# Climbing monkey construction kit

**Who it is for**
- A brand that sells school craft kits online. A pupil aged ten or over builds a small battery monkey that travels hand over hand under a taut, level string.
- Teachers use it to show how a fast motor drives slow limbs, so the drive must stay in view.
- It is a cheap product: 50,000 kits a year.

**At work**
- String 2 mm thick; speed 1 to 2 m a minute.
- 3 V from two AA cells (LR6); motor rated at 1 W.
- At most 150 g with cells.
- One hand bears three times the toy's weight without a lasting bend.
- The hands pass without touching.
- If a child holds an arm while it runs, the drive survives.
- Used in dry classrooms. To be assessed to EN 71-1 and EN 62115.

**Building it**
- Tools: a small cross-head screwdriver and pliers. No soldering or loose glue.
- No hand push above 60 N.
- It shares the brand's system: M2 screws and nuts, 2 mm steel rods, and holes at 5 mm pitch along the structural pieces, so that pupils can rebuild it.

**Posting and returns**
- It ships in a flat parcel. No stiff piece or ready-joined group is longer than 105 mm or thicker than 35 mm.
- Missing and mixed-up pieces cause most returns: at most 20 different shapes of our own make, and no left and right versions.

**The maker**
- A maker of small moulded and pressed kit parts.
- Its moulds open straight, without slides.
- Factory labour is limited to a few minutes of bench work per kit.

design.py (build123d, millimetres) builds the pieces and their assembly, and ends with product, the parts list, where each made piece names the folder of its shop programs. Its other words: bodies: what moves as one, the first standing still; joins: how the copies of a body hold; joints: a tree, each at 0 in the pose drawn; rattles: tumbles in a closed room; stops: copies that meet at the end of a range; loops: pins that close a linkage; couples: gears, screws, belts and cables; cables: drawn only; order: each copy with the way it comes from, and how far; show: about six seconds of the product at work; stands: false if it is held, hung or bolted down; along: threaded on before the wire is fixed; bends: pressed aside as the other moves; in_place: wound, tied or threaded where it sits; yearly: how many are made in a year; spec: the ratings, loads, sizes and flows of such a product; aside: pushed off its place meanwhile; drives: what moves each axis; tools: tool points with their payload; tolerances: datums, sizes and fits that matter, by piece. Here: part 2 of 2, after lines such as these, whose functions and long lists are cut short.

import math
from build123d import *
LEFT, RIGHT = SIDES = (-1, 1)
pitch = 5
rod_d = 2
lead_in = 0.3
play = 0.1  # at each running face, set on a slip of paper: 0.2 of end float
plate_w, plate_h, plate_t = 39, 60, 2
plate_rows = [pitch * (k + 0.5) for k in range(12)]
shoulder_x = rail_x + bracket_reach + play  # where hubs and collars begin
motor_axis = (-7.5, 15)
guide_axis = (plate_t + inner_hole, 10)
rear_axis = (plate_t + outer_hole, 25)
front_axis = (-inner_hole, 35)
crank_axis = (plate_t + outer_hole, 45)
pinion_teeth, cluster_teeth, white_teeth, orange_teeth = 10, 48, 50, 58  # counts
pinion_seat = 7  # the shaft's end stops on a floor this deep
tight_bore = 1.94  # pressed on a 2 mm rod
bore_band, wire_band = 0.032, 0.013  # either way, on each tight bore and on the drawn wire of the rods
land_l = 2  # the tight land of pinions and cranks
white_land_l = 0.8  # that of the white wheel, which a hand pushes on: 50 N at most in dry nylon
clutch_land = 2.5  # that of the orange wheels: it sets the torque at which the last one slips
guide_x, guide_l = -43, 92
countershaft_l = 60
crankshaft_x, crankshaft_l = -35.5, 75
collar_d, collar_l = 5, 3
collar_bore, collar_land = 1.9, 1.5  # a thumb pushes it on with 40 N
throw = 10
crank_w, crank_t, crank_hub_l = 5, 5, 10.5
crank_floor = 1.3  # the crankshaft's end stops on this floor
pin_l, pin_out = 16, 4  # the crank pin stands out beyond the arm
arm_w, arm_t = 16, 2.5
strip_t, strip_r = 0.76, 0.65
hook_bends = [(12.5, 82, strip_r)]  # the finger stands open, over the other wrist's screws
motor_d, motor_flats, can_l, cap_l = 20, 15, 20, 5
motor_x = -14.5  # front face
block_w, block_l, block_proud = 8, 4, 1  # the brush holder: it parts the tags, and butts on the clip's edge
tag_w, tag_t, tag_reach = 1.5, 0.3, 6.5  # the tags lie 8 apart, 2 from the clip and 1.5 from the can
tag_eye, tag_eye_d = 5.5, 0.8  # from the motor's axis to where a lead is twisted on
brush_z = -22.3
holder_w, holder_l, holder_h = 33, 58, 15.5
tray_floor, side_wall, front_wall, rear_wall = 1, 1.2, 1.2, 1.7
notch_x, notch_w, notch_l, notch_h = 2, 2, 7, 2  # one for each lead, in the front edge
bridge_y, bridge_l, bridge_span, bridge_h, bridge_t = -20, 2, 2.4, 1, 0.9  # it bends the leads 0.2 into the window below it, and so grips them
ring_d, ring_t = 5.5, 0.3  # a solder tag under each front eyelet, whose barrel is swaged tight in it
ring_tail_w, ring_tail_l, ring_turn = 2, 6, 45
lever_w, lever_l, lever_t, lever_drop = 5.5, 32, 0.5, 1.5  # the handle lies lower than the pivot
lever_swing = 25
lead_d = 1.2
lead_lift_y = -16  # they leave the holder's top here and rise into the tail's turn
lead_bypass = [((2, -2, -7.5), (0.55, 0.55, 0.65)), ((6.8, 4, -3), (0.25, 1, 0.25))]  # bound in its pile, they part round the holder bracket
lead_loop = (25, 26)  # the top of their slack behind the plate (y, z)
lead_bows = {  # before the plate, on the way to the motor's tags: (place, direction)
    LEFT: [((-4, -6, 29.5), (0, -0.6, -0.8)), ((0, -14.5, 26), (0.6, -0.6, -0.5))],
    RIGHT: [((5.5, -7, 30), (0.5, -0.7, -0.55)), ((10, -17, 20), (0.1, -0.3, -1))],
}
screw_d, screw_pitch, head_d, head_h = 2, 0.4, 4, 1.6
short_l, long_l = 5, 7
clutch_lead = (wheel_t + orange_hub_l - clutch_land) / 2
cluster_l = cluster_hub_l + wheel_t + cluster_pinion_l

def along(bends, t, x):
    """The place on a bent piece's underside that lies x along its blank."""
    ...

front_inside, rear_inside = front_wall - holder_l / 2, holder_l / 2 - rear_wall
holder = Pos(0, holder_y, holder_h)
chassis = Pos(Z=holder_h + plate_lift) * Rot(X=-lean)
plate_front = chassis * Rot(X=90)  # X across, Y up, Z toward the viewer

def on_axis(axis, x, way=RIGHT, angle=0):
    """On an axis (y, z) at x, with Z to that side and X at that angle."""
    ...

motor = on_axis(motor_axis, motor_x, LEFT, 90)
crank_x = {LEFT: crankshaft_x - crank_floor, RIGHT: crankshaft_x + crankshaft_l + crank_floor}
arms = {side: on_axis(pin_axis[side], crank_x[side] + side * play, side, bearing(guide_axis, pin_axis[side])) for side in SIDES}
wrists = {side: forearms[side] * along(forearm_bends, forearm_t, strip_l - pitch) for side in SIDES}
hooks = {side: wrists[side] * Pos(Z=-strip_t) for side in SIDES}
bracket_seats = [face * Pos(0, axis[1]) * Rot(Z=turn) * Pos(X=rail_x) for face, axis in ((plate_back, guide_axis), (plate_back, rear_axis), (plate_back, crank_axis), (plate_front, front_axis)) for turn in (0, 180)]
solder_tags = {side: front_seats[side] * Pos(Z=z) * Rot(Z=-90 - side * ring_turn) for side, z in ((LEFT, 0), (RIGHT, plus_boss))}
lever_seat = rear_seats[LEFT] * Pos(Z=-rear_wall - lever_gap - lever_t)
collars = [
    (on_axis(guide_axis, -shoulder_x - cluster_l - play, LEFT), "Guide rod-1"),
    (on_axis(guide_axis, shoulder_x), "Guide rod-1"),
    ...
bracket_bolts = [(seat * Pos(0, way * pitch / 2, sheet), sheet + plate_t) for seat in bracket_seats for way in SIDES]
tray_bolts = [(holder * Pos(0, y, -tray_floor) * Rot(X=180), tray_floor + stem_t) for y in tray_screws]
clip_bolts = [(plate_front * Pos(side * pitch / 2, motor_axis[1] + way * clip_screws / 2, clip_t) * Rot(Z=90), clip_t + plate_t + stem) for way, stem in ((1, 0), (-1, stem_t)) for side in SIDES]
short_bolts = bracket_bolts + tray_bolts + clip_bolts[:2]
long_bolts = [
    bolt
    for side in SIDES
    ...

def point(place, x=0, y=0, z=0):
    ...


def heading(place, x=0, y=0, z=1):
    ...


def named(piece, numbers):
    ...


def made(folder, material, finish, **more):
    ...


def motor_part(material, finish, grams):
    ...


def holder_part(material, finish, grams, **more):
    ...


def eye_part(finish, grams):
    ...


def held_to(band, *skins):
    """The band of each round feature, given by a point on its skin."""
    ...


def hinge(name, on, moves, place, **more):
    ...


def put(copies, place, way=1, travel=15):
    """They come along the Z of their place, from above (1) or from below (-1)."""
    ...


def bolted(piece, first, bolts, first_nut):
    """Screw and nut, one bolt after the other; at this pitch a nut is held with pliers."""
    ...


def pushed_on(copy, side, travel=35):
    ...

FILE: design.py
def pressed(group, first, *parts):
    """A group that is pressed together on the bench: (copy, the side that it comes from) for each part."""
    return {"group": group, "steps": [{"put": first}, *[pushed_on(copy, side) for copy, side in parts]]}


def collar_on(k):
    return put(f"Collar-{k}", collars[k - 1][0], 1, 35)


def limb_bolts(k):
    return range(5 * k - 4, 5 * k + 1)


def limb(k):
    return [f"{piece}-{k}" for piece in ("Arm", "Forearm", "Hook", "Leg")] + named("Long screw", limb_bolts(k)) + named("Nut", [len(short_bolts) + n for n in limb_bolts(k)])


def limb_steps(k, side):
    def bolts(start, count):
        first = limb_bolts(k)[start]
        return bolted("Long screw", first, long_bolts[first - 1:first - 1 + count], len(short_bolts) + first)

    return [
        {"put": [f"Arm-{k}"]},
        put(f"Forearm-{k}", arms[side], -1), *bolts(2, 2),
        put(f"Hook-{k}", wrists[side], -1, 25), *bolts(0, 2),
        put(f"Leg-{k}", arms[side]), *bolts(4, 1),
    ]


def lead(finish, side):
    """From a solder tag through its notch and the bridge, round the holder bracket, up behind the plate, and forward through it to a motor tag."""
    x, top, hole_x, hole_z = side * lead_d / 2, lead_d * 0.55, side * pitch / 2, plate_rows[6]
    loop_y, loop_z = lead_loop
    under = [
        (point(holder.inverse() * solder_tags[side], ring_tail_l, 0, ring_t + lead_d / 2), (-side, 0, 1)),
        ((side * notch_x, front_inside + 1.6, -tray_floor), (-side * 0.2, 0.55, 0.8)),
        ((side * (notch_x - 0.5), notch_l - holder_l / 2 - 1.5, lead_d), (-side * 0.3, 1, 0)),
        ((x, bridge_y, bridge_h - lead_d / 2), (0, 1, 0)),
        ((x, lead_lift_y, top), (0, 1, 0)),
    ]
    behind = [
        *[[(side * u, v, w) for u, v, w in row] for row in lead_bypass],
        ((hole_x, loop_y - side, 8), (0, 0.3, 1)),
        ((2 + side, loop_y + 1 - side, loop_z), (0, -0.4, 1)),
        ((2 + side, 14, 34 - side), (0, -1, 0)),
        ((hole_x, plate_t, hole_z), (0, -1, 0)),
        ((hole_x, 0, hole_z), (0, -1, 0)),
    ]
    front = [*lead_bows[side], ((tag_x, tag_y, motor_axis[1] - side * tag_eye), (-side * 0.6, 0, -0.8))]
    through = [["frame", point(place, *p), heading(place, *d)] for place, rows in ((holder, under), (chassis, behind + front)) for p, d in rows]
    return {"d": lead_d, "finish": finish, "through": through}


ORANGE, STEEL = "#ff6a0a plastic", "zinc steel"
STRIP = "structural steel S355"
SOFT_STRIP = "steel DC01"  # hooks and legs: their tight bends run through holes and along the grain
holder_unit = ["Holder tray-1", "Pivot rivet-1", "Contact rivet-1", "Switch lever-1", "Wave washer-1", *[copy for piece in ("Eyelet", "Solder tag", "Cell spring") for copy in named(piece, (1, 2))]]
stator = ["Motor can-1", "Motor bush-1", "Motor end cap-1", "Motor brush holder-1", *named("Motor magnet", (1, 2)), *named("Motor brush", (1, 2))]
rotor = ["Motor rotor-1", "Motor commutator-1", *named("Motor coil", (1, 2, 3))]
tag_x, tag_y = motor_x - brush_z, motor_axis[0] - (motor_flats + block_proud) / 2 - tag_t - lead_d / 2
toy_kg = 0.15  # the most that it may weigh
grips = {side: point(hooks[side] * along(hook_bends, strip_t, hook_bends[0][0]), z=strip_t) for side in SIDES}  # where the string lies in each hook

product = {
    "name": "DIY rope-kit",
    "yearly": 50000,
    "pieces": {
        "Chassis plate": made("chassis_plate", "ABS", "#0a8cf0 plastic"),
        "Arm": made("arm", "ABS", ORANGE),
        "Pinion": made("pinion", "acetal (POM)", ORANGE),
        "Orange wheel": made("orange_wheel", "acetal (POM)", ORANGE),
        "White wheel": made("white_wheel", "PA6", "#ecdcd6 plastic"),
        "Cluster gear": made("cluster_gear", "PA6", "#ecdcd6 plastic"),
        "Crank": made("crank", "PA6", "#ecdcd6 plastic"),
        "Collar": made("collar", "HDPE", "#ff8205 plastic"),
        "Guide rod": made("guide_rod", "cold-heading steel C10C", "nickel"),
        "Rear countershaft": made("countershaft", "cold-heading steel C10C", "nickel"),
        "Front countershaft": made("countershaft", "cold-heading steel C10C", "nickel"),
        "Crankshaft": made("crankshaft", "cold-heading steel C10C", "nickel"),
        "Crank pin": made("crank_pin", "cold-heading steel C10C", "nickel"),
        "Shaft bracket": made("shaft_bracket", "steel DC01", STEEL),
        "Motor clip": made("motor_clip", "stainless steel 304", "stainless steel", flexible=True),
        "Holder bracket": made("holder_bracket", STRIP, STEEL),
        "Forearm": made("forearm", STRIP, STEEL),
        "Hook": made("hook", SOFT_STRIP, STEEL),
        "Leg": made("leg", SOFT_STRIP, STEEL),
        "Holder tray": holder_part("PP", "#18191b plastic", 4.3),
        "Switch lever": holder_part("spring steel", "nickel", 0.75, flexible=True),
        "Pivot rivet": holder_part("brass", "brass", 0.35),
        "Contact rivet": holder_part("brass", "brass", 0.22),
        "Wave washer": holder_part("spring steel", "steel", 0.02),
        "Eyelet": holder_part("brass", "brass", 0.17),
        "Solder tag": holder_part("brass", "tin", 0.07),
        "Cell spring": holder_part("spring steel", "nickel", 0.15),
        "Cell": {"bought": "CELL AA", "grams": 23},
        "Short screw": {"bought": f"ISO7045 M2x{short_l}"},
        "Long screw": {  # the head of ISO 7045, in a length that kits use
            "bought": f"cross-recess pan head screw M2 x {long_l}", "material": "steel", "finish": STEEL, "grams": 0.25,
            "threads": [{"male": True, "d": screw_d, "pitch": screw_pitch, "from": [0, 0, 0], "to": [0, 0, -long_l]}],
        },
        "Nut": {"bought": "ISO4032 M2"},
        "Motor can": motor_part("steel", STEEL, 4.8),
        "Motor bush": motor_part("bronze", "bronze", 0.3),
        "Motor magnet": motor_part("ferrite", "dark grey", 1.9),
        "Motor end cap": motor_part("PA6", "black plastic", 0.9),
        "Motor brush holder": motor_part("PA6", "#a8862c plastic", 0.05),
        "Motor brush": motor_part("brass", "brass", 0.04),
        "Motor rotor": motor_part("steel", "steel", 4.3),
        "Motor coil": motor_part("copper", "copper", 0.7),
        "Motor commutator": motor_part("copper", "copper", 0.2),
        "Eye back": eye_part("white plastic", 0.17),
        "Eye pupil": {**eye_part("black plastic", 0.05), "rattles": True},
        "Eye dome": eye_part("clear", 0.1),
        "Tail": {"bought": "chenille wire 6 mm (pipe cleaner)", "material": "felt", "finish": "#25dc28 felt", "grams": 1.2},
    },
    "tolerances": {
        "Pinion": held_to(bore_band, (0, tight_bore / 2, pinion_seat - land_l / 2)),
        "Orange wheel": held_to(bore_band, (0, tight_bore / 2, clutch_lead + clutch_land / 2)),
        "White wheel": held_to(bore_band, (0, tight_bore / 2, lead_in + white_land_l / 2)),
        "Crank": held_to(bore_band, (-tight_bore / 2, 0, crank_floor + land_l / 2), (throw, tight_bore / 2, crank_t / 2)),
        "Collar": held_to(bore_band, (0, collar_bore / 2, collar_l / 2)),
        **{
            piece: held_to(wire_band, (0, rod_d / 2, length / 2))
            for piece, length in (("Guide rod", guide_l), ("Rear countershaft", countershaft_l), ("Front countershaft", countershaft_l), ("Crankshaft", crankshaft_l), ("Crank pin", pin_l))
        },
    },
    "bodies": {
        "frame": ["Chassis plate-1"],
        "rotor": [*rotor, "Pinion-1"],
        "cluster": ["Cluster gear-1"],
        "rear shaft": ["Rear countershaft-1", "White wheel-1", "Pinion-2"],
        "front shaft": ["Front countershaft-1", "Orange wheel-1", "Pinion-3", "Collar-7"],
        "crankshaft": ["Crankshaft-1", "Orange wheel-2", *named("Crank", (1, 2)), *named("Crank pin", (1, 2)), *named("Collar", range(8, 14))],
        "left arm": limb(1),
        "right arm": limb(2),
        "lever": ["Switch lever-1"],
    },
    "joins": [
        ["Pinion-1", "Motor rotor-1", "press"],
        *[[gear, "Rear countershaft-1", "press"] for gear in ("White wheel-1", "Pinion-2")],
        *[[gear, "Front countershaft-1", "press"] for gear in ("Orange wheel-1", "Pinion-3")],
        ["Orange wheel-2", "Crankshaft-1", "press"],  # left round: this seat is the overload clutch
        *[[hub, "Crankshaft-1", "press"] for hub in named("Crank", (1, 2))],
        *[[f"Crank pin-{k}", f"Crank-{k}", "press"] for k in (1, 2)],
        *[[f"Collar-{k}", shaft, "press"] for k, (_, shaft) in enumerate(collars, 1)],
        *[[copy, "Holder tray-1", "snap"] for copy in named("Cell", (1, 2))],
        *[[copy, "Chassis plate-1", "glue"] for copy in named("Eye back", (1, 2))],  # by their own adhesive
        ["Tail-1", "Holder bracket-1", "tie"],
    ],
    "joints": [
        hinge("crank", "frame", "crankshaft", on_axis(crank_axis, 0)),
        hinge("front shaft", "frame", "front shaft", on_axis(front_axis, 0)),
        hinge("rear shaft", "frame", "rear shaft", on_axis(rear_axis, 0)),
        hinge("cluster", "frame", "cluster", on_axis(guide_axis, -shoulder_x - cluster_l / 2)),
        hinge("rotor", "frame", "rotor", motor),
        hinge("left shoulder", "crankshaft", "left arm", arms[LEFT] * Pos(Z=arm_t / 2)),
        hinge("right shoulder", "crankshaft", "right arm", arms[RIGHT] * Pos(Z=arm_t / 2)),
        hinge("switch", "frame", "lever", lever_seat * Pos(Z=lever_t / 2), axis=[0, -1, 0], range=[0, lever_swing], holds_by=["Contact rivet-1", "Switch lever-1"]),
    ],
    "stops": [{"joint": "switch", "at": at, "between": ["Switch lever-1", "Holder tray-1"]} for at in (0, lever_swing)],
    "bends": [["Switch lever-1", "Holder tray-1"], ["Switch lever-1", "Contact rivet-1"]],
    "loops": [
        {"between": [body, "frame"], "type": "slot", "at": point(on_axis(guide_axis, crank_x[side] + side * (play + arm_t / 2))), "axis": [1, 0, 0], "along": heading(arms[side], 1, 0, 0)}
        for side, body in zip(SIDES, ("left arm", "right arm"))
    ],
    "couples": [
        {"follows": "front shaft", "drive": "crank", "ratio": -orange_teeth / pinion_teeth, "between": ["Pinion-3", "Orange wheel-2"]},
        {"follows": "rear shaft", "drive": "front shaft", "ratio": -orange_teeth / pinion_teeth, "between": ["Pinion-2", "Orange wheel-1"]},
        {"follows": "cluster", "drive": "rear shaft", "ratio": -white_teeth / pinion_teeth, "between": ["Cluster gear-1", "White wheel-1"]},
        {"follows": "rotor", "drive": "cluster", "ratio": -cluster_teeth / pinion_teeth, "between": ["Pinion-1", "Cluster gear-1"]},
    ],
    # At 13,000 rpm the motor turns the crank at 16 rpm through 807:1. Climbing needs 0.015 N m, and 0.051 at most with friction.
    # Stalled it would give 1.9 N m, so the round seat of Orange wheel-2 limits the drive: over the band of its fit it slips at 0.07 to 0.15 N m
    # when new, and keeps over half of that once the acetal has relaxed. A held crank pin can meet 15 N, which may bend crankshaft, arm and elbow, and pull a loose crank off; the last teeth see 39 MPa of their 65,
    # the front pinion's seat holds, and the cranks stay timed on their flats. The gears have no guard.
    "drives": [{"joint": "crank", "by": ["Motor can-1", "Motor rotor-1"], "rated": 0.08, "peak": 0.15, "speed": 96}],
    "tools": [{"on": f"Hook-{k}", "at": grips[side], "payload_kg": toy_kg} for k, side in enumerate(SIDES, 1)],  # each hook in turn carries the whole toy
    # One rail: 3 V from two AA cells in series, 0.3 A running and 2 A stalled; there is no driver, brake, sensor or fuse.
    # Cell-2 plus, Eyelet-2, Solder tag-2, red lead, lower tag, motor, upper tag, black lead, Solder tag-1, Cell spring-1, Cell-1 minus;
    # Cell-1 plus, Pivot rivet-1, switch lever, Contact rivet-1, Cell spring-2, Cell-2 minus. Lifting the lever stops the drive.
    "cables": [lead("black plastic", LEFT), lead("red plastic", RIGHT)],
    "order": [
        # The kit comes with these groups pressed: each pinion and crank down to its floor, the rest to depth in a nest
        pressed("motor", stator + rotor, ("Pinion-1", LEFT)),
        pressed("rear shaft", ["Rear countershaft-1"], ("Pinion-2", RIGHT)),
        pressed("front shaft", ["Front countershaft-1"], ("Orange wheel-1", RIGHT), ("Pinion-3", RIGHT)),
        *[pressed(f"crank {k}", [f"Crank-{k}"], (f"Crank pin-{k}", side), (f"Collar-{9 + k}", -side)) for k, side in enumerate(SIDES, 1)],
        pressed("crankshaft", ["Crankshaft-1"], ("Orange wheel-2", RIGHT), ("@crank 2", RIGHT)),
        # The buyer does the rest by hand, holding the far end of the rod, so that no push goes through a bracket
        {"group": "holder", "steps": [{"put": holder_unit}, put("Holder bracket-1", holder), *bolted("Short screw", 17, tray_bolts, 17)]},
        *[{"group": name, "steps": limb_steps(k, side)} for k, (side, name) in enumerate(zip(SIDES, ("left arm", "right arm")), 1)],
        {"put": ["Chassis plate-1"]},
        *[step for k, seat in enumerate(bracket_seats) for step in (put(f"Shaft bracket-{k + 1}", seat), *bolted("Short screw", 2 * k + 1, bracket_bolts[2 * k:2 * k + 2], 2 * k + 1))],
        put("@motor", plate_front, 1, 25),
        put("Motor clip-1", plate_front, 1, 25),
        *bolted("Short screw", 19, clip_bolts[:2], 19),
        {"put": ["@holder"], "from": [0, 0, -1], "travel": 20},
        *bolted("Long screw", 11, clip_bolts[2:], 31),
        pushed_on("Guide rod-1", LEFT, 70), pushed_on("Cluster gear-1", LEFT),
        pushed_on("@rear shaft", RIGHT, 70), pushed_on("White wheel-1", LEFT),
        collar_on(1), collar_on(2),
        pushed_on("@front shaft", RIGHT, 70), collar_on(7),
        pushed_on("@crankshaft", RIGHT, 70),
        {"put": ["Collar-8"], "from": [0, 1, 0], "travel": 15, "aside": {copy: [25, 0, 0] for copy in ("Crankshaft-1", "Orange wheel-2", "Crank-2", "Crank pin-2", "Collar-11")}},
        collar_on(9), pushed_on("@crank 1", LEFT), collar_on(3), collar_on(4),
        *[step for k, (side, name) in enumerate(zip(SIDES, ("@left arm", "@right arm")), 1) for step in (pushed_on(name, side, 70), collar_on(4 + k), collar_on(11 + k))],
        *[put([f"Eye {part}-{k}" for part in ("back", "pupil", "dome")], plate_front) for k in (1, 2)],
        {"put": ["Tail-1"], "in_place": "wound"},
        put(named("Cell", (1, 2)), holder, -1, 20),
    ],
    "stands": False,  # at work it hangs from a string by its hooks, and its legs swing below the holder; switched off, it can rest on the holder
    "show": [
        {"move": {"crank": 540}, "seconds": 5.7, "steady": True},
        {"move": {"switch": lever_swing}, "seconds": 0.6},
    ],
    "spec": {
        "grams": 132,
        "volts": 3,
        "watts": 1,
        "loads": [{"on": f"Hook-{k}", "newtons": toy_kg * 9.81, "way": [0, 0, 1], "at": grips[side]} for k, side in enumerate(SIDES, 1)],
    },
}
